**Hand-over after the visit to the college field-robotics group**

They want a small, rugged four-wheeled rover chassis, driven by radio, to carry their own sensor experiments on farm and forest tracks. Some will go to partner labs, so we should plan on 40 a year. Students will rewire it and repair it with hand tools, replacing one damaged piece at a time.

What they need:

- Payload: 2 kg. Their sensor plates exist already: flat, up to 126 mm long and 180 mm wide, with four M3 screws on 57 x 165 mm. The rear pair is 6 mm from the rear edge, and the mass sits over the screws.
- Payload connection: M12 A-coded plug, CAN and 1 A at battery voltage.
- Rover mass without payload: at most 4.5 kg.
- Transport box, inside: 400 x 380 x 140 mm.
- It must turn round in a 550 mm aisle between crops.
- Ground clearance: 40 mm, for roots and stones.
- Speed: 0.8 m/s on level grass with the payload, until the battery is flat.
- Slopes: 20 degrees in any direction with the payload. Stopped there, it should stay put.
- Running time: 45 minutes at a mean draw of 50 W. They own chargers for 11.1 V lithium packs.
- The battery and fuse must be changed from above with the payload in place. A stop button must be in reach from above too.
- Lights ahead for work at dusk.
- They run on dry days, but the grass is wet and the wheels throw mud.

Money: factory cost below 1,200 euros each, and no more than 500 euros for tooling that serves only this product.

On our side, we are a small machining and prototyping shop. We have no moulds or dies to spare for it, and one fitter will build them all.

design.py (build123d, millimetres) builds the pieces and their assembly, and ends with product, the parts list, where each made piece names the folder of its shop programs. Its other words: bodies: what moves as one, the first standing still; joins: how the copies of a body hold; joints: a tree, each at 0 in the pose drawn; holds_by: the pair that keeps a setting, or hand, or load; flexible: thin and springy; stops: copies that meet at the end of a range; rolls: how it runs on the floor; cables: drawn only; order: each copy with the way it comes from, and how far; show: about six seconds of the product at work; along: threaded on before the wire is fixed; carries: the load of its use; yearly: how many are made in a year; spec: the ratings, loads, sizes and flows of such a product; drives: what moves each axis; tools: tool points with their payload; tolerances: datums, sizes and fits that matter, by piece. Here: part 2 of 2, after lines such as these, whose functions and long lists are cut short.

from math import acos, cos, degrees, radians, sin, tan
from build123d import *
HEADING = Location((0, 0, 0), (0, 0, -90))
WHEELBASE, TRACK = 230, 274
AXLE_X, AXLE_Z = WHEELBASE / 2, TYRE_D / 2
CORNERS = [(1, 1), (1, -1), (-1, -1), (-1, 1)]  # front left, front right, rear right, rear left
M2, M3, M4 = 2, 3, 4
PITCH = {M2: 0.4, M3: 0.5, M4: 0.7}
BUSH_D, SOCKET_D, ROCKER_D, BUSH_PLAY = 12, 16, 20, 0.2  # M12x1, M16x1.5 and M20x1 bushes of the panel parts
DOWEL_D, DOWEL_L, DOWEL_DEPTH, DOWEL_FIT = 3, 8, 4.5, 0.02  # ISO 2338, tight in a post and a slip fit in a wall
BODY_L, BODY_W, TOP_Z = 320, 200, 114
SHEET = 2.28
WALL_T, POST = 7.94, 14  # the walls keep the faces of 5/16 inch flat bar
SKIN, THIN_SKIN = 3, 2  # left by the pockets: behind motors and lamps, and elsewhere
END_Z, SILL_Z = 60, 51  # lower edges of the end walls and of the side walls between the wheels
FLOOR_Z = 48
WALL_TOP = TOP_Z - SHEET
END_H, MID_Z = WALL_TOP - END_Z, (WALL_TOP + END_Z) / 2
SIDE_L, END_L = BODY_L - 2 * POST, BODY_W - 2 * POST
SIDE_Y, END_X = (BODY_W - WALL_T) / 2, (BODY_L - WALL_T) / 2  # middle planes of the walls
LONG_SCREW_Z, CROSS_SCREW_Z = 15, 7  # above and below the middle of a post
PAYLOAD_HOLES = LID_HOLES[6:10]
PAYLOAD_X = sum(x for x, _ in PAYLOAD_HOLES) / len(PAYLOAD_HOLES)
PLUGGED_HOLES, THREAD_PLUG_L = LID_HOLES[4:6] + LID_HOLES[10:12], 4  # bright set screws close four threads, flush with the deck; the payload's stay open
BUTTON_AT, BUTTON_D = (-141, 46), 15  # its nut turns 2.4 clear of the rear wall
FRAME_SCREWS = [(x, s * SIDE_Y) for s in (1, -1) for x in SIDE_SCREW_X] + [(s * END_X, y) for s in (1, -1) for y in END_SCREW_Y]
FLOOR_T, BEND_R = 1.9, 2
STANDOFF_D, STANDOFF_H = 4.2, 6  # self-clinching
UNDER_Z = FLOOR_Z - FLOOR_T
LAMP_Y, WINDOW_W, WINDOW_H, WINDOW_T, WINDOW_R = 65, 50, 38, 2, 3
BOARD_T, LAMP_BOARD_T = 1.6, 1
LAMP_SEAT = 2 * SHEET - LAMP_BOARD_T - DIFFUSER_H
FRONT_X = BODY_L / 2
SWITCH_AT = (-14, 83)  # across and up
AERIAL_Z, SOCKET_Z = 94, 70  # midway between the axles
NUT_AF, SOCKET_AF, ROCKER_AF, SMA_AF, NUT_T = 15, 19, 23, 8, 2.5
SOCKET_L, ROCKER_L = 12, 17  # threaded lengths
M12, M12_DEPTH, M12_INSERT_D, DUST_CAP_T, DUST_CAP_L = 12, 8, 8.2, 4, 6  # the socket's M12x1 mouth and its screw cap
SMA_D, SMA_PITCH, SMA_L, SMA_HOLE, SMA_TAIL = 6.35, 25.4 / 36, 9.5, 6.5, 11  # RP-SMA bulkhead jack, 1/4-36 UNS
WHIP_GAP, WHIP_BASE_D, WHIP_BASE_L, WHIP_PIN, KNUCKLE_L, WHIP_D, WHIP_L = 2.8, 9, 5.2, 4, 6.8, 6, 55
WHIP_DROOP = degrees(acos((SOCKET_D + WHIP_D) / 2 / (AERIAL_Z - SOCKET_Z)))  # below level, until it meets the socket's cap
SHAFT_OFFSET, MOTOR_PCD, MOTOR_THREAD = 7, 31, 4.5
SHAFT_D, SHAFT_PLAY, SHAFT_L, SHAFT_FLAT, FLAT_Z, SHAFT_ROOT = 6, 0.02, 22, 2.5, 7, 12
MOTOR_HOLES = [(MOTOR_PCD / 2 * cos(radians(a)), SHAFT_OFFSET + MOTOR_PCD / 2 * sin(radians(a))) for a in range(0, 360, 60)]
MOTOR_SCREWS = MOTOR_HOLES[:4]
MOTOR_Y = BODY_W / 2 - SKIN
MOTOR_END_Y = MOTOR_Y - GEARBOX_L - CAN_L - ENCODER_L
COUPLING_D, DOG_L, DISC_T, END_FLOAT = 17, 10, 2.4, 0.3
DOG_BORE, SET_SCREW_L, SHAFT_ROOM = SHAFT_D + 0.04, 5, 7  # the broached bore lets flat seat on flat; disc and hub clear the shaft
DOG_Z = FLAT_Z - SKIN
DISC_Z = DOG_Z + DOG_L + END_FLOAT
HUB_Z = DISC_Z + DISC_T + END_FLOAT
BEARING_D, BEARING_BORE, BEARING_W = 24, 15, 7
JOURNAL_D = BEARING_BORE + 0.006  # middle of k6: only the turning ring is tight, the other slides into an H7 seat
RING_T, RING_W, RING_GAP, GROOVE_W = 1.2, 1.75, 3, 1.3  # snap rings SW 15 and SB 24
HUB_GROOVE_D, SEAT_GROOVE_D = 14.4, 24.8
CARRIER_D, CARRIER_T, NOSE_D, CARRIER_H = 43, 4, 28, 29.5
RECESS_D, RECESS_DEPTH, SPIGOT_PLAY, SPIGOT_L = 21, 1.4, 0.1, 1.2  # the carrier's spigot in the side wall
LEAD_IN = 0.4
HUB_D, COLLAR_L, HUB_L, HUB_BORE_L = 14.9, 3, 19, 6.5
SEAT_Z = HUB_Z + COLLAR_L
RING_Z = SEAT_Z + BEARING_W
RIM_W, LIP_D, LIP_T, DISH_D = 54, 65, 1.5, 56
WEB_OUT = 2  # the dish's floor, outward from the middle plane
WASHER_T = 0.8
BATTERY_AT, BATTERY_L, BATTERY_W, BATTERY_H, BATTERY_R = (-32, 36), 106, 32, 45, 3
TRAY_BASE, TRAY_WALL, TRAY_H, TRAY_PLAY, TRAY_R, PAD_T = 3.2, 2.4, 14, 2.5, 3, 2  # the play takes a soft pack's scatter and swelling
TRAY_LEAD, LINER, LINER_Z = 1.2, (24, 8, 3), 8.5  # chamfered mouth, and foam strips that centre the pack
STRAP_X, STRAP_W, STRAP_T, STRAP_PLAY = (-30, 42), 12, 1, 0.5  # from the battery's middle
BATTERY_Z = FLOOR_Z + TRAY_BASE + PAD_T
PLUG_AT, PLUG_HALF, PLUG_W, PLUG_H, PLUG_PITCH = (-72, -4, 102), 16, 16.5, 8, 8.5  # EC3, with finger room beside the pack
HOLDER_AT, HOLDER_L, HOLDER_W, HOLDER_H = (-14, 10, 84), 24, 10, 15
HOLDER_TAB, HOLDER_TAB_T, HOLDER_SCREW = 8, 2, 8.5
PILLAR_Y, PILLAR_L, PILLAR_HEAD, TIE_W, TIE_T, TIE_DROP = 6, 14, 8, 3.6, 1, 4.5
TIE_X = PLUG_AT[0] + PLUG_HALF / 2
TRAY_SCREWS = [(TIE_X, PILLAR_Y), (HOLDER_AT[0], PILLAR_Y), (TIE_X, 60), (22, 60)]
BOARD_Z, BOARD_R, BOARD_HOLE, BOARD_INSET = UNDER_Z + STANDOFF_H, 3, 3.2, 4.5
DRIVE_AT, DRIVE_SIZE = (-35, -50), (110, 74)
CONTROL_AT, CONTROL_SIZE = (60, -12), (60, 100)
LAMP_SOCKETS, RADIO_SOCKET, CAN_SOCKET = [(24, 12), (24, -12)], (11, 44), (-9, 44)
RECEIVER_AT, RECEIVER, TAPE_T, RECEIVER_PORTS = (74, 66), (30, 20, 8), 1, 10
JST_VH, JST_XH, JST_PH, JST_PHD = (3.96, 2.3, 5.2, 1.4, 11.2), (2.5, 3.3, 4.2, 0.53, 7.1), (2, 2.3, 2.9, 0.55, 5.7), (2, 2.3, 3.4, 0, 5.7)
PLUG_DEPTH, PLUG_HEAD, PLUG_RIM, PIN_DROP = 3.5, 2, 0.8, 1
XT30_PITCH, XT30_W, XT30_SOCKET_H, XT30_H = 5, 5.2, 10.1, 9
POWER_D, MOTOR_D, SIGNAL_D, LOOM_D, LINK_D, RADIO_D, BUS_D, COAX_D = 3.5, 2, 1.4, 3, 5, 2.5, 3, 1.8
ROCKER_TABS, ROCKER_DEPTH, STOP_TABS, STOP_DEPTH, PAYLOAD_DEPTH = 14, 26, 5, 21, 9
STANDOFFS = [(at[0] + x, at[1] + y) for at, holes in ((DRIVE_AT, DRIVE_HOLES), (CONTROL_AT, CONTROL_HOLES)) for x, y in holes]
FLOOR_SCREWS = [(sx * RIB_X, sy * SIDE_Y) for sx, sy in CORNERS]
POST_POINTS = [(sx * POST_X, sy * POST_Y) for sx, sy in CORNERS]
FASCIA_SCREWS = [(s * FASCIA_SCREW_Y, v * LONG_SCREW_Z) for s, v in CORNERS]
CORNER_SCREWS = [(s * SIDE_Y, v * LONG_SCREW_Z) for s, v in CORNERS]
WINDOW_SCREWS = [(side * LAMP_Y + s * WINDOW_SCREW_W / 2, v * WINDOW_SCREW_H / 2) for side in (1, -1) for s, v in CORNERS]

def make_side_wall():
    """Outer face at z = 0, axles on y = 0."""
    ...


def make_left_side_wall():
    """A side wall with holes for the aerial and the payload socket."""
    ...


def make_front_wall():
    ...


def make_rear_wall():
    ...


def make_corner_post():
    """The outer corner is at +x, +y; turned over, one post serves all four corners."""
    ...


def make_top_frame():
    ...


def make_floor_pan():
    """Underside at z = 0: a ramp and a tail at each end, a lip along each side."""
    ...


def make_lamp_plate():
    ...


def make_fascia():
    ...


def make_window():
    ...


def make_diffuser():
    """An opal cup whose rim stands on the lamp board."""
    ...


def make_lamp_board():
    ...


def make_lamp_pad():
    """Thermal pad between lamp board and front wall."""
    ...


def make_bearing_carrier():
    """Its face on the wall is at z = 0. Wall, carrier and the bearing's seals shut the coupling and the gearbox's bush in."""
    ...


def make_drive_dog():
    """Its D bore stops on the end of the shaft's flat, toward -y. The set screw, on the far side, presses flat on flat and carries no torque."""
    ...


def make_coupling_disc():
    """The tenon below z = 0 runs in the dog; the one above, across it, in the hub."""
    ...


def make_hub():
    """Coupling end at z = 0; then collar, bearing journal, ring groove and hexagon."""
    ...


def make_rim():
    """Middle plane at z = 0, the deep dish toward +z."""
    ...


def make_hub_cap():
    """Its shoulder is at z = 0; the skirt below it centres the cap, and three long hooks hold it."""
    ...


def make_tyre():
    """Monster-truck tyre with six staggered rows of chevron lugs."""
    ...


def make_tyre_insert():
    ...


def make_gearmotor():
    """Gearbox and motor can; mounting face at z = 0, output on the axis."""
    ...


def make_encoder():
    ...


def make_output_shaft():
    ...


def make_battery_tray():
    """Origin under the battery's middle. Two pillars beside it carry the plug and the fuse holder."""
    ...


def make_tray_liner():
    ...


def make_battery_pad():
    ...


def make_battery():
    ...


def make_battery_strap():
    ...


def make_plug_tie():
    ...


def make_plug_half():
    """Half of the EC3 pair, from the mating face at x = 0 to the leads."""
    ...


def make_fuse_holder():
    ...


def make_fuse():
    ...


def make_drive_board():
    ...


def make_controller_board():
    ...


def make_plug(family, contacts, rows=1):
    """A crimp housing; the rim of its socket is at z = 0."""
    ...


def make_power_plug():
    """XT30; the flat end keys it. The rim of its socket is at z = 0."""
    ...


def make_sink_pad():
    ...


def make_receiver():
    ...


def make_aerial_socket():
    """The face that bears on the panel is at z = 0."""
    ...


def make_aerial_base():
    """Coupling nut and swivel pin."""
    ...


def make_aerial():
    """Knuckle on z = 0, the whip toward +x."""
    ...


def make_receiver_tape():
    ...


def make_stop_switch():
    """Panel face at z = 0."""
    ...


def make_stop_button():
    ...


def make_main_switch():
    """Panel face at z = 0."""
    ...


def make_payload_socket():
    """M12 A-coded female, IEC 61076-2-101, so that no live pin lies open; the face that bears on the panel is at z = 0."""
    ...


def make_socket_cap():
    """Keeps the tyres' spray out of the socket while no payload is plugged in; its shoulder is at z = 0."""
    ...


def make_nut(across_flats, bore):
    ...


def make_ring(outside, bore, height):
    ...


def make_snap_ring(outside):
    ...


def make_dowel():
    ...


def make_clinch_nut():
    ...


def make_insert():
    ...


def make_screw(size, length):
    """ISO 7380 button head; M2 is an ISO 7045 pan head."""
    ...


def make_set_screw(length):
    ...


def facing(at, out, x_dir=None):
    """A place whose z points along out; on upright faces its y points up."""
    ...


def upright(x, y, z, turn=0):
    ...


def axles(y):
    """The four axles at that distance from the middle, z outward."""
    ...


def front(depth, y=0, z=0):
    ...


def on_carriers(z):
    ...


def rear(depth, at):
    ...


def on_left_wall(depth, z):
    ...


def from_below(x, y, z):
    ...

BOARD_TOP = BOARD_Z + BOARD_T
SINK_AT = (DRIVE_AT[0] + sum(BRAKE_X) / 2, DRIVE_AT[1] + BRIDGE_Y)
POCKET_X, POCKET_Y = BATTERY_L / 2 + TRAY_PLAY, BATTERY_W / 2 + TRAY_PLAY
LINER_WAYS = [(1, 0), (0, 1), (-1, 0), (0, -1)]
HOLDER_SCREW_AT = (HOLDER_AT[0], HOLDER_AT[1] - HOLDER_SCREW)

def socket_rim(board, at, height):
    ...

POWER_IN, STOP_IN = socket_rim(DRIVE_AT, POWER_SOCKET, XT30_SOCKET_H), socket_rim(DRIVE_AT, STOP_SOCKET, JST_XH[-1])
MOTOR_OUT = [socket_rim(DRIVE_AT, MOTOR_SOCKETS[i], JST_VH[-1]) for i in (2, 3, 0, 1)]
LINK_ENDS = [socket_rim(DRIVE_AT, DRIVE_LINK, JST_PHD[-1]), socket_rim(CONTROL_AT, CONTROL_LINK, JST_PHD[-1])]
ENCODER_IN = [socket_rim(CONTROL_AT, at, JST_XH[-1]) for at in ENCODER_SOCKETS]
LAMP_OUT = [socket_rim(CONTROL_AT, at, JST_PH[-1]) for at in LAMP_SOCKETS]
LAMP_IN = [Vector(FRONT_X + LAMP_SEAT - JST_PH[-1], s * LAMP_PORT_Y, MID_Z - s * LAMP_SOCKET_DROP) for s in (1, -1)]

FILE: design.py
RADIO_IN, BUS_OUT = socket_rim(CONTROL_AT, RADIO_SOCKET, JST_PH[-1]), socket_rim(CONTROL_AT, CAN_SOCKET, JST_XH[-1])

if __name__ == "__main__":
    post, window, diffuser = make_corner_post(), make_window(), make_diffuser()
    lamp_board, lamp_pad, strap, plug_half = make_lamp_board(), make_lamp_pad(), make_battery_strap(), make_plug_half()
    gearmotor, encoder, shaft = make_gearmotor(), make_encoder(), make_output_shaft()
    carrier, hub, rim, tyre, foam = make_bearing_carrier(), make_hub(), make_rim(), make_tyre(), make_tyre_insert()
    inner_ring, outer_ring = make_ring(17.9, BEARING_BORE, BEARING_W), make_ring(BEARING_D, 18.1, BEARING_W)
    standoff, insert, set_screw = make_ring(STANDOFF_D, M3, STANDOFF_H), make_insert(), make_set_screw(SET_SCREW_L)
    hub_ring, seat_ring = make_snap_ring(HUB_GROOVE_D + 2 * RING_W), make_snap_ring(SEAT_GROOVE_D)
    dog, disc, dowel, clinch_nut, liner = make_drive_dog(), make_coupling_disc(), make_dowel(), make_clinch_nut(), make_tray_liner()
    washer, thread_plug = make_ring(9, 4.3, WASHER_T), make_set_screw(THREAD_PLUG_L)
    motor_plug, encoder_plug, lamp_plug, link_plug = make_plug(JST_VH, 2), make_plug(JST_XH, 4), make_plug(JST_PH, 2), make_plug(JST_PHD, 10, 2)
    m2x6, m4x8, m4x12 = make_screw(M2, 6), make_screw(M4, 8), make_screw(M4, 12)
    m3x6, m3x8, m3x10, m3x20, m3x25 = (make_screw(M3, length) for length in (6, 8, 10, 20, 25))
    assembly = Compound(children=[
        facing((0, -BODY_W / 2, AXLE_Z), (0, 1, 0)) * make_side_wall(),  # Side wall-1
        facing((0, BODY_W / 2, AXLE_Z), (0, -1, 0)) * make_left_side_wall(),  # Left side wall-1
        facing((FRONT_X, 0, MID_Z), (-1, 0, 0)) * make_front_wall(),  # Front wall-1
        facing((-FRONT_X, 0, MID_Z), (1, 0, 0)) * make_rear_wall(),  # Rear wall-1
        *[facing((sx * (BODY_L - POST) / 2, sy * (BODY_W - POST) / 2, MID_Z), (0, 0, sx * sy), (sx, 0, 0)) * post for sx, sy in CORNERS],  # Corner post
        *[facing((sx * (SIDE_L - DOWEL_L) / 2, sy * SIDE_Y, MID_Z), (sx, 0, 0)) * dowel for sx, sy in CORNERS],  # Dowel
        *[facing((sx * END_X, sy * (END_L - DOWEL_L) / 2, MID_Z), (0, sy, 0)) * dowel for sx, sy in CORNERS],  # Dowel
        upright(0, 0, WALL_TOP) * make_top_frame(),  # Top frame-1
        *[from_below(x, y, WALL_TOP) * clinch_nut for x, y in PAYLOAD_HOLES],  # Payload nut
        *[upright(x, y, TOP_Z) * thread_plug for x, y in PLUGGED_HOLES],  # Thread plug, nylon patch
        upright(0, 0, UNDER_Z) * make_floor_pan(),  # Floor pan-1
        *[facing((sx * END_X, sy * BODY_W / 2, MID_Z + v * CROSS_SCREW_Z), (0, sy, 0)) * m3x20 for sx, sy in CORNERS for v in (1, -1)],  # Post screw, thread lock
        *[facing((-FRONT_X, y, MID_Z + z), (-1, 0, 0)) * m3x20 for y, z in CORNER_SCREWS],  # Post screw, thread lock
        *[upright(x, y, TOP_Z) * m3x8 for x, y in FRAME_SCREWS],  # Frame screw, thread lock
        *[upright(x, y, WALL_TOP) * m4x8 for x, y in POST_POINTS],  # Blanking screw, nylon patch
        *[from_below(x, y, UNDER_Z) * m3x8 for x, y in FLOOR_SCREWS],  # Floor screw, thread lock
        *[from_below(x, y, END_Z - FLOOR_T) * m4x8 for x, y in POST_POINTS],  # Tail screw, thread lock
        front(0) * make_lamp_plate(),  # Lamp plate-1
        front(SHEET) * make_fascia(),  # Fascia-1
        *[front(0, s * LAMP_Y) * lamp_pad for s in (1, -1)],  # Lamp pad
        *[front(LAMP_SEAT, s * LAMP_Y) * Rot(0, 0, 90 - 90 * s) * lamp_board for s in (1, -1)],  # Lamp board
        *[front(LAMP_SEAT + LAMP_BOARD_T, s * LAMP_Y) * diffuser for s in (1, -1)],  # Diffuser
        *[front(2 * SHEET, s * LAMP_Y) * window for s in (1, -1)],  # Window
        *[front(2 * SHEET, y, z) * m3x25 for y, z in CORNER_SCREWS],  # Front corner screw, nylon patch
        *[front(2 * SHEET, y, z) * m3x10 for y, z in FASCIA_SCREWS],  # Fascia screw, nylon patch
        *[front(2 * SHEET + WINDOW_T, y, z) * m2x6 for y, z in WINDOW_SCREWS],  # Window screw, nylon patch
        *[at * gearmotor for at in axles(MOTOR_Y)],  # Gearmotor
        *[at * encoder for at in axles(MOTOR_Y)],  # Encoder
        *[at * shaft for at in axles(MOTOR_Y)],  # Output shaft
        *[at * carrier for at in on_carriers(0)],  # Bearing carrier
        *[at * Pos(x, y, CARRIER_T) * m3x10 for at in on_carriers(0) for x, y in MOTOR_SCREWS],  # Motor screw, thread lock
        *[at * outer_ring for at in on_carriers(SEAT_Z)],  # Bearing outer ring
        *[at * inner_ring for at in on_carriers(SEAT_Z)],  # Bearing inner ring
        *[at * seat_ring for at in on_carriers(RING_Z)],  # Carrier snap ring
        *[at * hub_ring for at in on_carriers(RING_Z)],  # Hub snap ring
        *[at * dog for at in on_carriers(DOG_Z)],  # Drive dog
        *[at * Location((0, (SHAFT_D - SHAFT_PLAY) / 2 + SET_SCREW_L, DOG_L / 2), (-90, 0, 0)) * set_screw for at in on_carriers(DOG_Z)],  # Set screw, thread lock
        *[at * disc for at in on_carriers(DISC_Z)],  # Coupling disc
        *[at * hub for at in on_carriers(HUB_Z)],  # Hub
        *[at * rim for at in axles(TRACK / 2)],  # Rim
        *[at * foam for at in axles(TRACK / 2)],  # Tyre insert
        *[facing((sx * AXLE_X, sy * TRACK / 2, AXLE_Z), (0, -1, 0)) * tyre for sx, sy in CORNERS],  # Tyre
        *[at * washer for at in axles(TRACK / 2 + WEB_OUT)],  # Wheel washer
        *[at * m4x12 for at in axles(TRACK / 2 + WEB_OUT + WASHER_T)],  # Wheel screw, thread lock
        axles((TRACK + RIM_W) / 2)[2] * make_hub_cap(),  # Hub cap-1
        upright(*BATTERY_AT, FLOOR_Z) * make_battery_tray(),  # Battery tray-1
        *[from_below(x, y, FLOOR_Z) * insert for x, y in TRAY_SCREWS],  # Insert
        upright(*HOLDER_SCREW_AT, HOLDER_AT[2]) * insert,  # Insert-5
        *[from_below(x, y, UNDER_Z) * m3x6 for x, y in TRAY_SCREWS],  # Tray screw, nylon patch
        upright(*HOLDER_SCREW_AT, HOLDER_AT[2] + HOLDER_TAB_T) * m3x6,  # Tray screw, nylon patch-5
        upright(*BATTERY_AT, FLOOR_Z + TRAY_BASE) * make_battery_pad(),  # Battery pad-1
        *[facing((BATTERY_AT[0] + u * POCKET_X, BATTERY_AT[1] + v * POCKET_Y, FLOOR_Z + LINER_Z), (-u, -v, 0)) * liner for u, v in LINER_WAYS],  # Tray liner
        upright(*BATTERY_AT, BATTERY_Z) * make_battery(),  # Battery-1
        *[upright(BATTERY_AT[0] + x, BATTERY_AT[1], FLOOR_Z + STRAP_T + STRAP_PLAY) * strap for x in STRAP_X],  # Battery strap
        upright(*PLUG_AT) * plug_half,  # Harness plug-1
        upright(*PLUG_AT, 180) * plug_half,  # Battery plug-1
        upright(TIE_X, PLUG_AT[1], PLUG_AT[2] - PLUG_H / 2 - TIE_DROP) * make_plug_tie(),  # Plug tie-1
        upright(*HOLDER_AT) * make_fuse_holder(),  # Fuse holder-1
        upright(*HOLDER_AT[:2], HOLDER_AT[2] + HOLDER_H) * make_fuse(),  # Fuse-1
        *[upright(x, y, UNDER_Z) * standoff for x, y in STANDOFFS],  # Standoff
        upright(*DRIVE_AT, BOARD_Z) * make_drive_board(),  # Drive board-1
        upright(*CONTROL_AT, BOARD_Z) * make_controller_board(),  # Controller board-1
        *[upright(x, y, BOARD_TOP) * m3x6 for x, y in STANDOFFS],  # Board screw, thread lock
        upright(*SINK_AT, FLOOR_Z) * make_sink_pad(),  # Sink pad-1
        upright(*RECEIVER_AT, FLOOR_Z) * make_receiver_tape(),  # Receiver tape-1
        upright(*RECEIVER_AT, FLOOR_Z + TAPE_T) * make_receiver(),  # Receiver-1
        upright(*BUTTON_AT, TOP_Z) * make_stop_switch(),  # Stop switch-1
        upright(*BUTTON_AT, TOP_Z) * make_stop_button(),  # Stop button-1
        upright(*BUTTON_AT, WALL_TOP - NUT_T, 90) * make_nut(NUT_AF, BUSH_D),  # Panel nut-1
        rear(0, SWITCH_AT) * make_main_switch(),  # Main switch-1
        rear(-THIN_SKIN - NUT_T, SWITCH_AT) * make_nut(ROCKER_AF, ROCKER_D),  # Switch nut-1
        on_left_wall(-THIN_SKIN, AERIAL_Z) * make_aerial_socket(),  # Aerial socket-1
        on_left_wall(0, AERIAL_Z) * make_nut(SMA_AF, SMA_D),  # Aerial nut-1
        on_left_wall(WHIP_GAP, AERIAL_Z) * make_aerial_base(),  # Aerial base-1
        on_left_wall(WHIP_GAP + WHIP_BASE_L, AERIAL_Z) * make_aerial(),  # Aerial-1
        on_left_wall(-THIN_SKIN, SOCKET_Z) * make_payload_socket(),  # Payload socket-1
        on_left_wall(0, SOCKET_Z) * make_nut(SOCKET_AF, SOCKET_D),  # Socket nut-1
        on_left_wall(SOCKET_L - THIN_SKIN, SOCKET_Z) * make_socket_cap(),  # Socket cap-1
        upright(*POWER_IN) * make_power_plug(),  # Power plug-1
        *[upright(*at) * motor_plug for at in MOTOR_OUT],  # Motor plug
        *[upright(*at, 90 * sx) * encoder_plug for at, (sx, _) in zip(ENCODER_IN, CORNERS)],  # Encoder plug
        *[upright(*at, turn) * link_plug for at, turn in zip(LINK_ENDS, (0, 90))],  # Link plug
        *[upright(*at, 90) * lamp_plug for at in LAMP_OUT],  # Lamp plug
        *[facing(at, (-1, 0, 0), (0, -s, 0)) * lamp_plug for at, s in zip(LAMP_IN, (1, -1))],  # Lamp plug
        upright(*STOP_IN, -90) * make_plug(JST_XH, 2),  # Stop plug-1
        upright(*RADIO_IN) * make_plug(JST_PH, 4),  # Radio plug-1
        upright(*BUS_OUT) * make_plug(JST_XH, 5),  # Payload plug-1
    ])


def world(x, y, z):
    return [round(v, 3) for v in (HEADING * Location((x, y, z))).position]


def copies(name, first, last):
    return [f"{name}-{i}" for i in range(first, last + 1)]


def thread(male, d, pitch, z0, z1, x=0, y=0):
    return {"male": male, "d": d, "pitch": pitch, "from": [x, y, z0], "to": [x, y, z1]}


def put(names, way=None, travel=30, **more):
    step = {"put": [names] if isinstance(names, str) else names, **more}
    return {**step, "from": way, "travel": travel} if way else step


def made(folder, material, finish):
    return {"folder": folder, "material": material, "finish": finish}


FORE, AFT, LEFT, RIGHT, UP, DOWN = (world(*v) for v in ((1, 0, 0), (-1, 0, 0), (0, 1, 0), (0, -1, 0), (0, 0, 1), (0, 0, -1)))
WHEELS = ["front left wheel", "front right wheel", "rear right wheel", "rear left wheel"]
PLATE, SHEET_ALLOY, BLACK = "aluminium 6061-T6", "aluminium 5052-H32", "#1c1d20 paint"
GEARMOTOR = "37 mm DC gear motor 12 V 200 rpm 50:1, 0.65 N m rated, 2.1 N m and 5.5 A at stall, with 28 CPR magnetic encoder and suppression capacitors"
BEARING = "double-row ball bearing 3802-2RS C3, 15 x 24 x 7, sealed both sides"
WHEEL = "model monster-truck wheel 120 x 60 with 12 mm hexagon, tyre and foam insert ready glued"
WHIP = "2.4 GHz right-angle whip aerial 55 mm, RP-SMA, with friction hinge"
WHIP_RANGE = [round(end, 1) for end in (-WHIP_DROOP, 180 + WHIP_DROOP)]
EC3, STOP_SWITCH = "EC3 connector pair 60 A", "latching push-button switch 12 mm, 24 V 2 A"


def drive_steps(i, side):
    out, back = world(0, side, 0), world(0, -side, 0)
    return [put([f"Gearmotor-{i}", f"Encoder-{i}", f"Output shaft-{i}"], back, 30),
            put(f"Drive dog-{i}", out), put(f"Set screw, thread lock-{i}", UP), put(f"Coupling disc-{i}", out),
            {"group": f"hub unit {i}", "steps": [put(f"Hub-{i}"), put([f"Bearing outer ring-{i}", f"Bearing inner ring-{i}"], out), put(f"Hub snap ring-{i}", out),
                                                 put(f"Bearing carrier-{i}", back, 40), put(f"Carrier snap ring-{i}", out)]},
            put(f"@hub unit {i}", out), put(copies("Motor screw, thread lock", 4 * i - 3, 4 * i), out, 40)]


def side_steps(wall, side, corners, screws, panel_parts=()):
    """The wall slides forward onto its dowel, and is screwed at once."""
    group = "left side" if side > 0 else "right side"
    return [{"group": group, "steps": [put(wall), *panel_parts, *[step for i in corners for step in drive_steps(i, side)]]},
            put(f"@{group}", path=[world(-DOWEL_L, 0, 0), world(0, 90 * side, 0)]), put(copies("Front corner screw, nylon patch", *screws), FORE)]


def post_steps(i):
    sx, sy = CORNERS[i - 1]
    return [{"group": f"post {i}", "steps": [put(f"Corner post-{i}"), put(f"Dowel-{i}", world(-sx, 0, 0)), put(f"Dowel-{i + 4}", world(0, -sy, 0))]},
            put(f"@post {i}", world(0, sy, 0)), put(copies("Post screw, thread lock", 2 * i - 1, 2 * i), world(0, sy, 0))]


def wheel_steps(i, side):
    out = world(0, side, 0)
    return [put([f"Rim-{i}", f"Tyre insert-{i}", f"Tyre-{i}"], out, 60), put(f"Wheel washer-{i}", out, 40), put(f"Wheel screw, thread lock-{i}", out, 50)]


def lead(d, finish, *corners):
    """A cable from corner to corner, each rounded as far as the runs beside it allow."""
    corners = [Vector(corner) for corner in corners]
    runs = [b - a for a, b in zip(corners, corners[1:])]
    room = [run.length / (2 if 0 < i < len(runs) - 1 else 1) for i, run in enumerate(runs)]
    ways = [run.normalized() for run in runs]
    stations = [(corners[0], ways[0])]
    for i, corner in enumerate(corners[1:-1]):
        reach = min(room[i:i + 2])
        stations += [(corner - ways[i] * reach, ways[i]), (corner + ways[i + 1] * reach, ways[i + 1])]
    stations.append((corners[-1], ways[-1]))
    apart = [(at, way) for i, (at, way) in enumerate(stations) if i == 0 or (at - stations[i - 1][0]).length > 0.01]
    return {"d": d, "finish": finish, "through": [["frame", world(*at), world(*way)] for at, way in apart]}


def pair(d, finishes, spread, *corners, landing=None):
    """Two wires side by side, which start that far to either side of the first corner. With a landing, they twist so as to end that far beside the last."""
    corners = [Vector(corner) for corner in corners]
    ways = [(b - a).normalized() for a, b in zip(corners, corners[1:])]

    def sides(twist):
        side = Vector(spread)
        found = [side]
        for i, (before, after) in enumerate(zip(ways, ways[1:])):
            if i:
                side = side.rotate(Axis((0, 0, 0), before), twist / (len(ways) - 2))
            mitre = (before + after).normalized()
            found.append(side - before * (side.dot(mitre) / before.dot(mitre)))
            side -= mitre * 2 * side.dot(mitre)
        return found + [side]

    asides = sides(sides(0)[-1].get_signed_angle(Vector(landing), ways[-1]) if landing else 0)
    return [lead(d, finish, *[corner + aside * s for corner, aside in zip(corners, asides)]) for finish, s in zip(finishes, (1, -1))]


def leaves(at, x=0, y=0, z=0):
    return Vector(at), Vector(at) + (x, y, z)


def enters(at, x=0, y=0, z=0):
    return leaves(at, x, y, z)[::-1]


RED, DARK, WHITE, GREY, BLUE = (f"{colour} rubber" for colour in ("#b8322c", "black", "#cfc8c0", "#8c8c8c", "#3f7f98"))
PIN = Vector(0, 0, -PIN_DROP)
PACK_X = BATTERY_AT[0] - BATTERY_L / 2
PACK_SIDE, HARNESS_SIDE = ([Vector(PLUG_AT) + (s * PLUG_HALF, v * PLUG_PITCH / 2, 0) for v in (1, -1)] for s in (-1, 1))  # plus, minus
FUSE_IN, FUSE_OUT = (Vector(HOLDER_AT) + (s * HOLDER_L / 2, 0, HOLDER_H / 2) for s in (-1, 1))
SWITCH_IN, SWITCH_OUT = (Vector(ROCKER_DEPTH - FRONT_X, SWITCH_AT[0], SWITCH_AT[1] + s * ROCKER_TABS / 2) for s in (-1, 1))
STOP_TAB = [Vector(BUTTON_AT[0], BUTTON_AT[1] + s * STOP_TABS / 2, TOP_Z - STOP_DEPTH) for s in (-1, 1)]
MOTOR_TERMINALS = [Vector(sx * (AXLE_X - 4), sy * MOTOR_END_Y, AXLE_Z + 17) for sx, sy in CORNERS]
ENCODER_OUT = [Vector(sx * AXLE_X, sy * MOTOR_END_Y, AXLE_Z) for sx, sy in CORNERS]
RECEIVER_DATA = Vector(RECEIVER_AT[0], RECEIVER_AT[1] - RECEIVER_PORTS / 2, FLOOR_Z + TAPE_T + RECEIVER[2])
RECEIVER_COAX = Vector(RECEIVER_AT[0] - RECEIVER[0] / 2, RECEIVER_AT[1] + RECEIVER_PORTS / 2, FLOOR_Z + TAPE_T + RECEIVER[2] / 2)
AERIAL_TAIL = Vector(0, BODY_W / 2 - THIN_SKIN - SMA_TAIL, AERIAL_Z)
PAYLOAD_PINS = Vector(0, BODY_W / 2 - THIN_SKIN - PAYLOAD_DEPTH, SOCKET_Z)
VH_SPREAD, PH_SPREAD = (JST_VH[0] / 2, 0, 0), (0, JST_PH[0] / 2, 0)
LAMP_RETURN = [(0, s * JST_PH[0] / 2, 0) for s in (1, -1)]  # pin 2 is the outer one on both lamps, the right board being turned round

CABLES = [
    # Battery, EC3, fuse, main switch, drive board; and the return
    lead(POWER_D, RED, *leaves((PACK_X, 42, 92), x=-33), *enters(PACK_SIDE[0], x=-24)),
    lead(POWER_D, DARK, *leaves((PACK_X, 35, 88), x=-22), (-114, 14, 90), *enters(PACK_SIDE[1], x=-24)),
    lead(POWER_D, RED, *leaves(HARNESS_SIDE[0], x=12), *enters(FUSE_IN, x=-12)),
    lead(POWER_D, RED, *leaves(FUSE_OUT, x=20), (14, -5, 54), (-102, -5, 54), *enters(SWITCH_IN, x=13)),
    lead(POWER_D, RED, *leaves(SWITCH_OUT, x=18), *enters(POWER_IN + (0, -XT30_PITCH / 2, 0), z=31)),
    lead(POWER_D, DARK, *leaves(HARNESS_SIDE[1], x=14), (-44, -34, 103), *enters(POWER_IN + (0, XT30_PITCH / 2, 0), z=36)),
    # Motors and encoders, in the order of the corners
    *pair(MOTOR_D, (RED, RED), VH_SPREAD, *leaves(MOTOR_OUT[0] + 2 * PIN, z=27), (30, -14, 93), (80, 0, 92), *enters(MOTOR_TERMINALS[0], y=-24)),
    *pair(MOTOR_D, (RED, DARK), VH_SPREAD, *leaves(MOTOR_OUT[1] + 2 * PIN, z=19), (50, -14, 85), *enters(MOTOR_TERMINALS[1], y=18)),
    *pair(MOTOR_D, (WHITE, DARK), VH_SPREAD, *leaves(MOTOR_OUT[2] + 2 * PIN, z=18), *enters(MOTOR_TERMINALS[2], y=16)),
    *pair(MOTOR_D, (WHITE, DARK), VH_SPREAD, *leaves(MOTOR_OUT[3] + 2 * PIN, z=25), (-100, -9, 83), *enters(MOTOR_TERMINALS[3], y=-26)),
    lead(LOOM_D, GREY, *leaves(ENCODER_IN[0], z=17), (105, -1, 72), *enters(ENCODER_OUT[0], y=-22)),
    lead(LOOM_D, GREY, *leaves(ENCODER_IN[1], z=16), (96, -11, 76), *enters(ENCODER_OUT[1], y=21)),
    lead(LOOM_D, DARK, *leaves(ENCODER_IN[2], z=16), (6, -11, 72), (-70, -11, 62), *enters(ENCODER_OUT[2], y=18)),
    lead(LOOM_D, DARK, *leaves(ENCODER_IN[3], z=21), (6, -7, 80), (-85, -6, 70), *enters(ENCODER_OUT[3], y=-30)),
    # Board to board, stop button, lamps; looms of many cores are drawn as one cable
    lead(LINK_D, BLUE, *leaves(LINK_ENDS[0], z=28), (12, -70, 87), *enters(LINK_ENDS[1], z=28)),
    lead(SIGNAL_D, RED, *leaves(STOP_TAB[0], z=-7.5), (-136, 14, 88), (-118, -50, 103), *enters(STOP_IN + PIN + (0, JST_XH[0] / 2, 0), z=25)),
    lead(SIGNAL_D, DARK, *leaves(STOP_TAB[1], z=-10), (-138, 10, 78), (-120, -52, 90), *enters(STOP_IN + PIN - (0, JST_XH[0] / 2, 0), z=25)),
    *pair(SIGNAL_D, (GREY, WHITE), PH_SPREAD, *leaves(LAMP_OUT[0] + PIN, z=27), (105, 40, 92), *enters(LAMP_IN[0] + (PIN_DROP, 0, 0), x=-15), landing=LAMP_RETURN[0]),
    *pair(SIGNAL_D, (GREY, BLUE), PH_SPREAD, *leaves(LAMP_OUT[1] + PIN, z=29), (110, -45, 92), *enters(LAMP_IN[1] + (PIN_DROP, 0, 0), x=-15), landing=LAMP_RETURN[1]),
    # Receiver, aerial and payload socket
    lead(RADIO_D, GREY, *leaves(RADIO_IN, z=14), *enters(RECEIVER_DATA, z=16)),
    lead(COAX_D, DARK, *leaves(RECEIVER_COAX, x=-15), (28, 80, 94), (14, 70, 94), *enters(AERIAL_TAIL, y=-10)),
    lead(BUS_D, DARK, *leaves(BUS_OUT, z=18), (36, 62, 74), *enters(PAYLOAD_PINS, y=-22)),
]

product = {
    "name": "Four-wheel skid-steer rover",
    "yearly": 40,
    "pieces": {
        "Side wall": made("side_wall", PLATE, BLACK),
        "Left side wall": made("left_side_wall", PLATE, BLACK),
        "Front wall": made("front_wall", PLATE, BLACK),
        "Rear wall": made("rear_wall", PLATE, BLACK),
        "Corner post": made("corner_post", PLATE, BLACK),
        "Top frame": made("top_frame", SHEET_ALLOY, "#2b2f34 paint"),
        "Floor pan": made("floor_pan", SHEET_ALLOY, BLACK),
        "Lamp plate": made("lamp_plate", SHEET_ALLOY, BLACK),
        "Fascia": made("fascia", SHEET_ALLOY, BLACK),
        "Window": made("window", "PC", "clear"),
        "Diffuser": made("diffuser", "PETG", "#9a9892 plastic"),
        "Lamp board": made("lamp_board", "FR4", "white plastic"),
        "Lamp pad": made("lamp_pad", "silicone", "grey rubber"),
        "Bearing carrier": made("bearing_carrier", PLATE, BLACK),
        "Hub": made("hub", "brass C360", "brass"),
        "Drive dog": made("drive_dog", "steel C45", "zinc steel"),
        "Coupling disc": made("coupling_disc", "acetal (POM)", "black plastic"),
        "Hub cap": made("hub_cap", "PETG", "#62626c plastic"),
        "Battery tray": made("battery_tray", "PETG", "black plastic"),
        "Battery pad": made("battery_pad", "foam", "black rubber"),
        "Tray liner": made("tray_liner", "foam", "black rubber"),
        "Drive board": made("drive_board", "FR4", "black plastic"),
        "Controller board": made("controller_board", "FR4", "black plastic"),
        "Sink pad": made("sink_pad", "silicone", "grey rubber"),
        "Gearmotor": {"bought": GEARMOTOR, "material": "steel", "finish": "zinc steel", "grams": 180,
                      "threads": [thread(False, M3, PITCH[M3], 0, -MOTOR_THREAD, x, y) for x, y in MOTOR_HOLES]},
        "Encoder": {"bought": GEARMOTOR, "material": "ABS", "finish": "black plastic", "grams": 15},
        "Output shaft": {"bought": GEARMOTOR, "material": "steel", "finish": "steel", "grams": 10},
        "Bearing outer ring": {"bought": BEARING, "material": "bearing steel 100Cr6", "finish": "steel", "grams": 6},
        "Bearing inner ring": {"bought": BEARING, "material": "bearing steel 100Cr6", "finish": "steel", "grams": 4},
        **{f"{name} snap ring": {"bought": ring, "material": "stainless spring steel 301", "finish": "stainless steel", "grams": grams, "flexible": True}
           for name, ring, grams in (("Hub", "snap ring SW 15 for shafts", 0.8), ("Carrier", "snap ring SB 24 for bores", 1.1))},
        "Rim": {"bought": WHEEL, "material": "PA6", "finish": "#141414 plastic", "grams": 43},
        "Tyre": {"bought": WHEEL, "material": "rubber", "finish": "#242322 rubber", "grams": 115},
        "Tyre insert": {"bought": WHEEL, "material": "foam", "finish": "grey rubber", "grams": 10},
        "Battery": {"bought": "lithium polymer battery 3S 11.1 V 5 Ah with 20 A protection board and thermistor", "finish": "#222222 plastic", "grams": 370},
        "Battery strap": {"bought": "hook-and-loop battery strap 12 x 200", "material": "fabric", "finish": "black plastic", "grams": 3},
        "Harness plug": {"bought": EC3, "material": "PA6", "finish": "#4a62c8 plastic", "grams": 3},
        "Battery plug": {"bought": EC3, "material": "PA6", "finish": "#4a62c8 plastic", "grams": 3},
        "Plug tie": {"bought": "cable tie 3.6 x 100", "material": "PA6", "finish": "black plastic", "grams": 0.4, "flexible": True},

        "Fuse holder": {"bought": "inline mini blade fuse holder 30 A with mounting tab", "material": "PA6", "finish": "#b5382e plastic", "grams": 8},
        "Fuse": {"bought": "mini blade fuse 15 A 32 V", "material": "PA6", "finish": "#58b0c4 plastic", "grams": 0.6},
        "Receiver": {"bought": "2.4 GHz diversity radio control receiver 5 V 0.3 W, serial output, one wire aerial and one U.FL aerial port", "material": "ABS", "finish": "black plastic", "grams": 8},
        "Aerial socket": {"bought": "RP-SMA bulkhead jack on 150 mm of RG178 with U.FL plug", "material": "stainless steel 304", "finish": "stainless steel", "grams": 4,
                          "threads": [thread(True, SMA_D, SMA_PITCH, 0, SMA_L)]},
        "Aerial base": {"bought": WHIP, "material": "stainless steel 304", "finish": "blackened steel", "grams": 2,
                        "threads": [thread(False, SMA_D, SMA_PITCH, 0, SMA_L - THIN_SKIN - WHIP_GAP)]},
        "Aerial": {"bought": WHIP, "material": "ASA", "finish": "black plastic", "grams": 4},
        "Aerial nut": {"bought": "serrated panel nut 1/4-36", "material": "stainless steel 304", "finish": "stainless steel", "grams": 0.5,
                       "threads": [thread(False, SMA_D, SMA_PITCH, 0, NUT_T)]},
        "Receiver tape": {"bought": "double-sided foam tape pad 28 x 18 x 1", "material": "foam", "finish": "grey rubber", "grams": 0.2},
        "Stop button": {"bought": STOP_SWITCH, "material": "PA6", "finish": "white plastic", "grams": 1},
        "Stop switch": {"bought": STOP_SWITCH, "material": "PA6", "finish": "black plastic", "grams": 5,
                        "threads": [thread(True, BUSH_D, 1, 0, -12)]},
        "Main switch": {"bought": "round rocker switch 20 mm, 12 V DC 20 A, threaded body", "material": "PA6", "finish": "black plastic", "grams": 7,
                        "threads": [thread(True, ROCKER_D, 1, 0, -ROCKER_L)]},
        "Payload socket": {"bought": "M12 A-coded female panel connector, 5 ways, 4 A, M16x1.5 bush with flat", "material": "stainless steel 304", "finish": "blackened steel",
                           "grams": 16, "threads": [thread(True, SOCKET_D, 1.5, 0, SOCKET_L), thread(False, M12, 1, SOCKET_L, SOCKET_L - M12_DEPTH)]},
        "Socket cap": {"bought": "screw cap for M12 female connectors, IP67", "material": "PA6", "finish": "black plastic", "grams": 1.3,
                       "threads": [thread(True, M12, 1, 0, -DUST_CAP_L)]},
        **{name: {"bought": f"serrated panel nut M{d}x{pitch}", "material": "stainless steel 304", "finish": "stainless steel", "grams": 2,
                  "threads": [thread(False, d, pitch, 0, NUT_T)]}
           for name, d, pitch in (("Panel nut", BUSH_D, 1), ("Socket nut", SOCKET_D, 1.5), ("Switch nut", ROCKER_D, 1))},
        "Power plug": {"bought": "XT30U-F connector 15 A", "material": "PA6", "finish": "#d8b030 plastic", "grams": 1},
        **{f"{name} plug": {"bought": f"JST {housing} connector housing with crimp contacts", "material": "PA6", "finish": "white plastic", "grams": 0.3}
           for name, housing in (("Motor", "VHR-2N"), ("Encoder", "XHP-4"), ("Link", "PHDR-20VS"), ("Lamp", "PHR-2"), ("Stop", "XHP-2"), ("Radio", "PHR-4"), ("Payload", "XHP-5"))},
        "Standoff": {"bought": "STANDOFF M3x6"},
        "Payload nut": {"bought": "CLINCH M3"},
        "Dowel": {"bought": "ISO2338 3x8", "finish": "stainless steel"},
        "Insert": {"bought": "INSERT M3x4"},
        "Post screw, thread lock": {"bought": "ISO7380 M3x20", "finish": "blackened steel"},
        "Front corner screw, nylon patch": {"bought": "ISO7380 M3x25", "finish": "blackened steel"},
        "Fascia screw, nylon patch": {"bought": "ISO7380 M3x10", "finish": "blackened steel"},
        "Motor screw, thread lock": {"bought": "ISO7380 M3x10", "finish": "blackened steel"},
        "Frame screw, thread lock": {"bought": "ISO7380 M3x8", "finish": "stainless steel"},
        "Floor screw, thread lock": {"bought": "ISO7380 M3x8", "finish": "stainless steel"},
        "Tray screw, nylon patch": {"bought": "ISO7380 M3x6", "finish": "stainless steel"},
        "Board screw, thread lock": {"bought": "ISO7380 M3x6", "finish": "stainless steel"},
        "Blanking screw, nylon patch": {"bought": "ISO7380 M4x8", "finish": "stainless steel"},
        "Tail screw, thread lock": {"bought": "ISO7380 M4x8", "finish": "stainless steel"},
        "Wheel screw, thread lock": {"bought": "ISO7380 M4x12", "finish": "blackened steel"},
        "Wheel washer": {"bought": "ISO7089 M4", "finish": "blackened steel"},
        "Set screw, thread lock": {"bought": "ISO4026 M3x5"},
        "Thread plug, nylon patch": {"bought": "ISO4026 M3x4", "finish": "stainless steel"},
        "Window screw, nylon patch": {"bought": "ISO7045 M2x6", "finish": "stainless steel"},
    },
    "bodies": {"frame": ["Floor pan-1"], "aerial": ["Aerial-1"],
               **{wheel: [f"{piece}-{i}" for piece in ("Output shaft", "Drive dog", "Set screw, thread lock", "Coupling disc", "Hub", "Bearing inner ring", "Hub snap ring",
                                                       "Rim", "Tyre insert", "Tyre", "Wheel washer", "Wheel screw, thread lock")] + ["Hub cap-1"] * (i == 3)
                  for i, wheel in enumerate(WHEELS, 1)}},
    "joins": [*[[f"{a}-{i}", f"{b}-{i}", how] for i in range(1, 5)
                for a, b, how in (("Bearing inner ring", "Hub", "press"), ("Hub snap ring", "Hub", "snap"), ("Carrier snap ring", "Bearing carrier", "snap"))],
              *[[f"Dowel-{i + n}", f"Corner post-{i}", "press"] for i in range(1, 5) for n in (0, 4)],
              *[[name, "Floor pan-1", "press"] for name in copies("Standoff", 1, 10)],
              *[[name, "Top frame-1", "press"] for name in copies("Payload nut", 1, 4)],
              *[[name, "Battery tray-1", "glue"] for name in copies("Tray liner", 1, 4)],
              *[[name, "Battery tray-1", "press"] for name in copies("Insert", 1, 5)],
              *[[strap, held, "tie"] for strap in copies("Battery strap", 1, 2) for held in ("Battery-1", "Battery tray-1")],
              ["Plug tie-1", "Harness plug-1", "tie"], ["Plug tie-1", "Battery tray-1", "tie"], ["Fuse-1", "Fuse holder-1", "press"],
              ["Hub cap-1", "Rim-3", "snap"], ["Battery pad-1", "Battery tray-1", "glue"], ["Sink pad-1", "Floor pan-1", "glue"],
              ["Receiver tape-1", "Floor pan-1", "glue"], ["Receiver-1", "Receiver tape-1", "glue"]],
    "joints": [*[{"name": wheel, "type": "hinge", "on": "frame", "moves": wheel, "at": world(sx * AXLE_X, sy * TRACK / 2, AXLE_Z), "axis": LEFT}
                 for wheel, (sx, sy) in zip(WHEELS, CORNERS)],
               {"name": "aerial", "type": "hinge", "on": "frame", "moves": "aerial", "at": world(0, BODY_W / 2 + WHIP_GAP + WHIP_BASE_L, AERIAL_Z), "axis": LEFT,
                "range": WHIP_RANGE, "holds_by": ["Aerial base-1", "Aerial-1"]}],
    "stops": [{"joint": "aerial", "at": end, "between": ["Aerial-1", "Socket cap-1"]} for end in WHIP_RANGE],
    # The peak is what the bridge's 3.7 A limit lets through, down to a 9.6 V pack; the speed is the motor's at 12 V, unloaded.
    "drives": [{"joint": wheel, "by": [f"Gearmotor-{i}", f"Output shaft-{i}"], "rated": 0.65, "peak": 1.35, "speed": 1200} for i, wheel in enumerate(WHEELS, 1)],
    "rolls": {"along": FORE, "wheels": [[wheel, f"Tyre-{i}"] for i, wheel in enumerate(WHEELS, 1)]},
    # The point is the middle of a payload's four screws
    "tools": [{"on": "Top frame-1", "at": world(PAYLOAD_X, 0, TOP_Z), "payload_kg": 2}],
    "carries": [{"on": ["Top frame-1"], "newtons": 20}],
    # Rails, all from the 3S pack (9.6 to 12.6 V) through the EC3, the 15 A fuse and the main switch, in 14 AWG:
    #   VM      pack volts, 7.4 A rated    relay K1 on the drive board, precharged from VLOGIC through 22 ohm; feeds the four bridges
    #   VLOGIC  pack volts, 2 A            diode and 3 A polyfuse on the drive board; 20-way link to the controller
    #   5 V     2 A                        R-78B on the controller; feeds the lamps and the receiver
    #   3.3 V   0.2 A                      AMS1117 on the controller; feeds processor, inertial sensor, CAN and encoders
    # Motors: DRV8874 U3, U4, U1, U2, sockets J5, J6, J3, J4, a 20 AWG pair each, in the order of the corners. Each bridge limits its
    #   motor to 3.7 A (5.5 at stall) and reports the current to the controller
    # Stall cut-out, drive board: each current is averaged over 2.2 s. Above 2.7 A comparator U6 clears latch U7, and Q2 drops the three
    #   relays until the controller calls them anew. A jam (3.05 to 3.7 A) is cut in 3 to 5 s; the hardest work, 2.2 A on the bank, never is
    # Encoders: timer inputs on the controller, sockets J2 to J5, a four-core cable each
    # Stop button: drive board J2, two wires. It puts the bridges to sleep, drops K1, and drops K2 and K3, which take the motors off
    #   the bridges and short them. Loss of power does the same. There is no holding brake: the laden rover creeps 0.06 m/s on 20 degrees
    # Lamps: transistor Q1 on the controller, sockets J6 and J7, a pair each, 5 V and 0.35 A; pin 1 to pin 1 is plus, the grey wire the return
    # Receiver: serial port, controller J8, four cores; coaxial lead to the aerial on the left wall
    # Payload socket: CAN and 1 A of VLOGIC behind a 1.5 A polyfuse, controller J9, screened four-core
    # The controller's firmware, which mixes the radio's commands and closes the relays once VM is up, is left out
    "cables": CABLES,
    "order": [
        put("Front wall-1"), *post_steps(1), *post_steps(2),
        put("Lamp plate-1", FORE), put("Fascia-1", FORE), put(copies("Fascia screw, nylon patch", 1, 4), FORE),
        *side_steps("Left side wall-1", 1, (1, 4), (1, 2),
                    [put("Payload socket-1", RIGHT), put("Socket nut-1", LEFT), put("Aerial socket-1", RIGHT), put("Aerial nut-1", LEFT)]),
        *side_steps("Side wall-1", -1, (2, 3), (3, 4)),
        {"group": "rear panel", "steps": [
            put("Rear wall-1"), *post_steps(3), *post_steps(4), put("Main switch-1", AFT, 40), put("Switch nut-1", FORE, 40)]},
        put("@rear panel", AFT, 40), put(copies("Post screw, thread lock", 9, 12), AFT),
        {"group": "tray", "steps": [
            put("Battery tray-1"), put(copies("Insert", 1, 4), DOWN), put("Insert-5", UP), put("Battery pad-1", UP, 50), put(copies("Tray liner", 1, 4), UP, 50)]},
        {"group": "floor", "steps": [
            put("Floor pan-1"), put(copies("Standoff", 1, 10), DOWN), put("@tray", UP), put(copies("Tray screw, nylon patch", 1, 4), DOWN),
            put("Sink pad-1", UP, 60), put("Receiver tape-1", UP, 60), put("Receiver-1", UP, 60)]},
        put("@floor", DOWN, 60), put(copies("Floor screw, thread lock", 1, 4) + copies("Tail screw, thread lock", 1, 4), DOWN),
        *[put(copies(name, 1, 2), FORE) for name in ("Lamp pad", "Lamp board", "Diffuser", "Window")], put(copies("Window screw, nylon patch", 1, 8), FORE),
        put("Drive board-1", UP, 70), put("Controller board-1", UP, 70), put(copies("Board screw, thread lock", 1, 10), UP, 70),
        put(["Power plug-1", *copies("Motor plug", 1, 4), *copies("Encoder plug", 1, 4), *copies("Link plug", 1, 2), *copies("Lamp plug", 1, 2),
             "Stop plug-1", "Radio plug-1", "Payload plug-1"], UP, 60), put(copies("Lamp plug", 3, 4), AFT, 12),
        put("Fuse holder-1", UP, 40), put("Tray screw, nylon patch-5", UP, 40),
        # The straps are laid open in the tray's channels before it goes on the floor, and only closed here
        put("Battery-1", UP, 70), put(copies("Battery strap", 1, 2), in_place="tied"),
        # One half comes on the battery's leads and is pushed into the other
        put(["Harness plug-1", "Battery plug-1"], UP), put("Plug tie-1", in_place="tied"), put("Fuse-1", UP),
        {"group": "top", "steps": [
            put("Top frame-1"), put(copies("Payload nut", 1, 4), DOWN), put(copies("Thread plug, nylon patch", 1, 4), UP),
            put(["Stop switch-1", "Stop button-1"], UP), put("Panel nut-1", DOWN)]},
        put("@top", UP), put(copies("Frame screw, thread lock", 1, 12) + copies("Blanking screw, nylon patch", 1, 4), UP),
        *[step for i, (_, side) in enumerate(CORNERS, 1) for step in wheel_steps(i, side)],
        put("Hub cap-1", RIGHT, 50), put("Socket cap-1", LEFT), put(["Aerial base-1", "Aerial-1"], LEFT),
    ],
    "show": [{"move": {"aerial": 90}, "seconds": 0.6}, {"light": True, "seconds": 0.4},
             {"move": {"roll": 450}, "seconds": 2.5}, {"move": {"roll": -150}, "seconds": 2}, {"move": {"roll": 0}, "seconds": 1}],
    "tolerances": {
        "Bearing carrier": {"general": "ISO 2768-mK", "datums": [[0, SHAFT_OFFSET + NOSE_D / 2, 0], [(RECESS_D - SPIGOT_PLAY) / 2, 0, -LEAD_IN]],
                            "features": [{"at": [BEARING_D / 2, 0, SEAT_Z + BEARING_W / 2], "size": "H7", "position": 0.1, "ra": 0.8}]},
        "Hub": {"general": "ISO 2768-mK", "datums": [[(JOURNAL_D + COUPLING_D) / 4, 0, COLLAR_L], [JOURNAL_D / 2, 0, COLLAR_L + BEARING_W / 2]],
                "features": [{"at": [JOURNAL_D / 2, 0, COLLAR_L + BEARING_W / 2], "size": "js6", "ra": 0.8}]}},
    "spec": {"grams": 3300, "volts": 11.1, "watts": 50, "run_hours": 0.75, "use": "vehicle, outdoor",
             "loads": [{"joint": wheel, "newton_metres": 1.35} for wheel in WHEELS]},
}
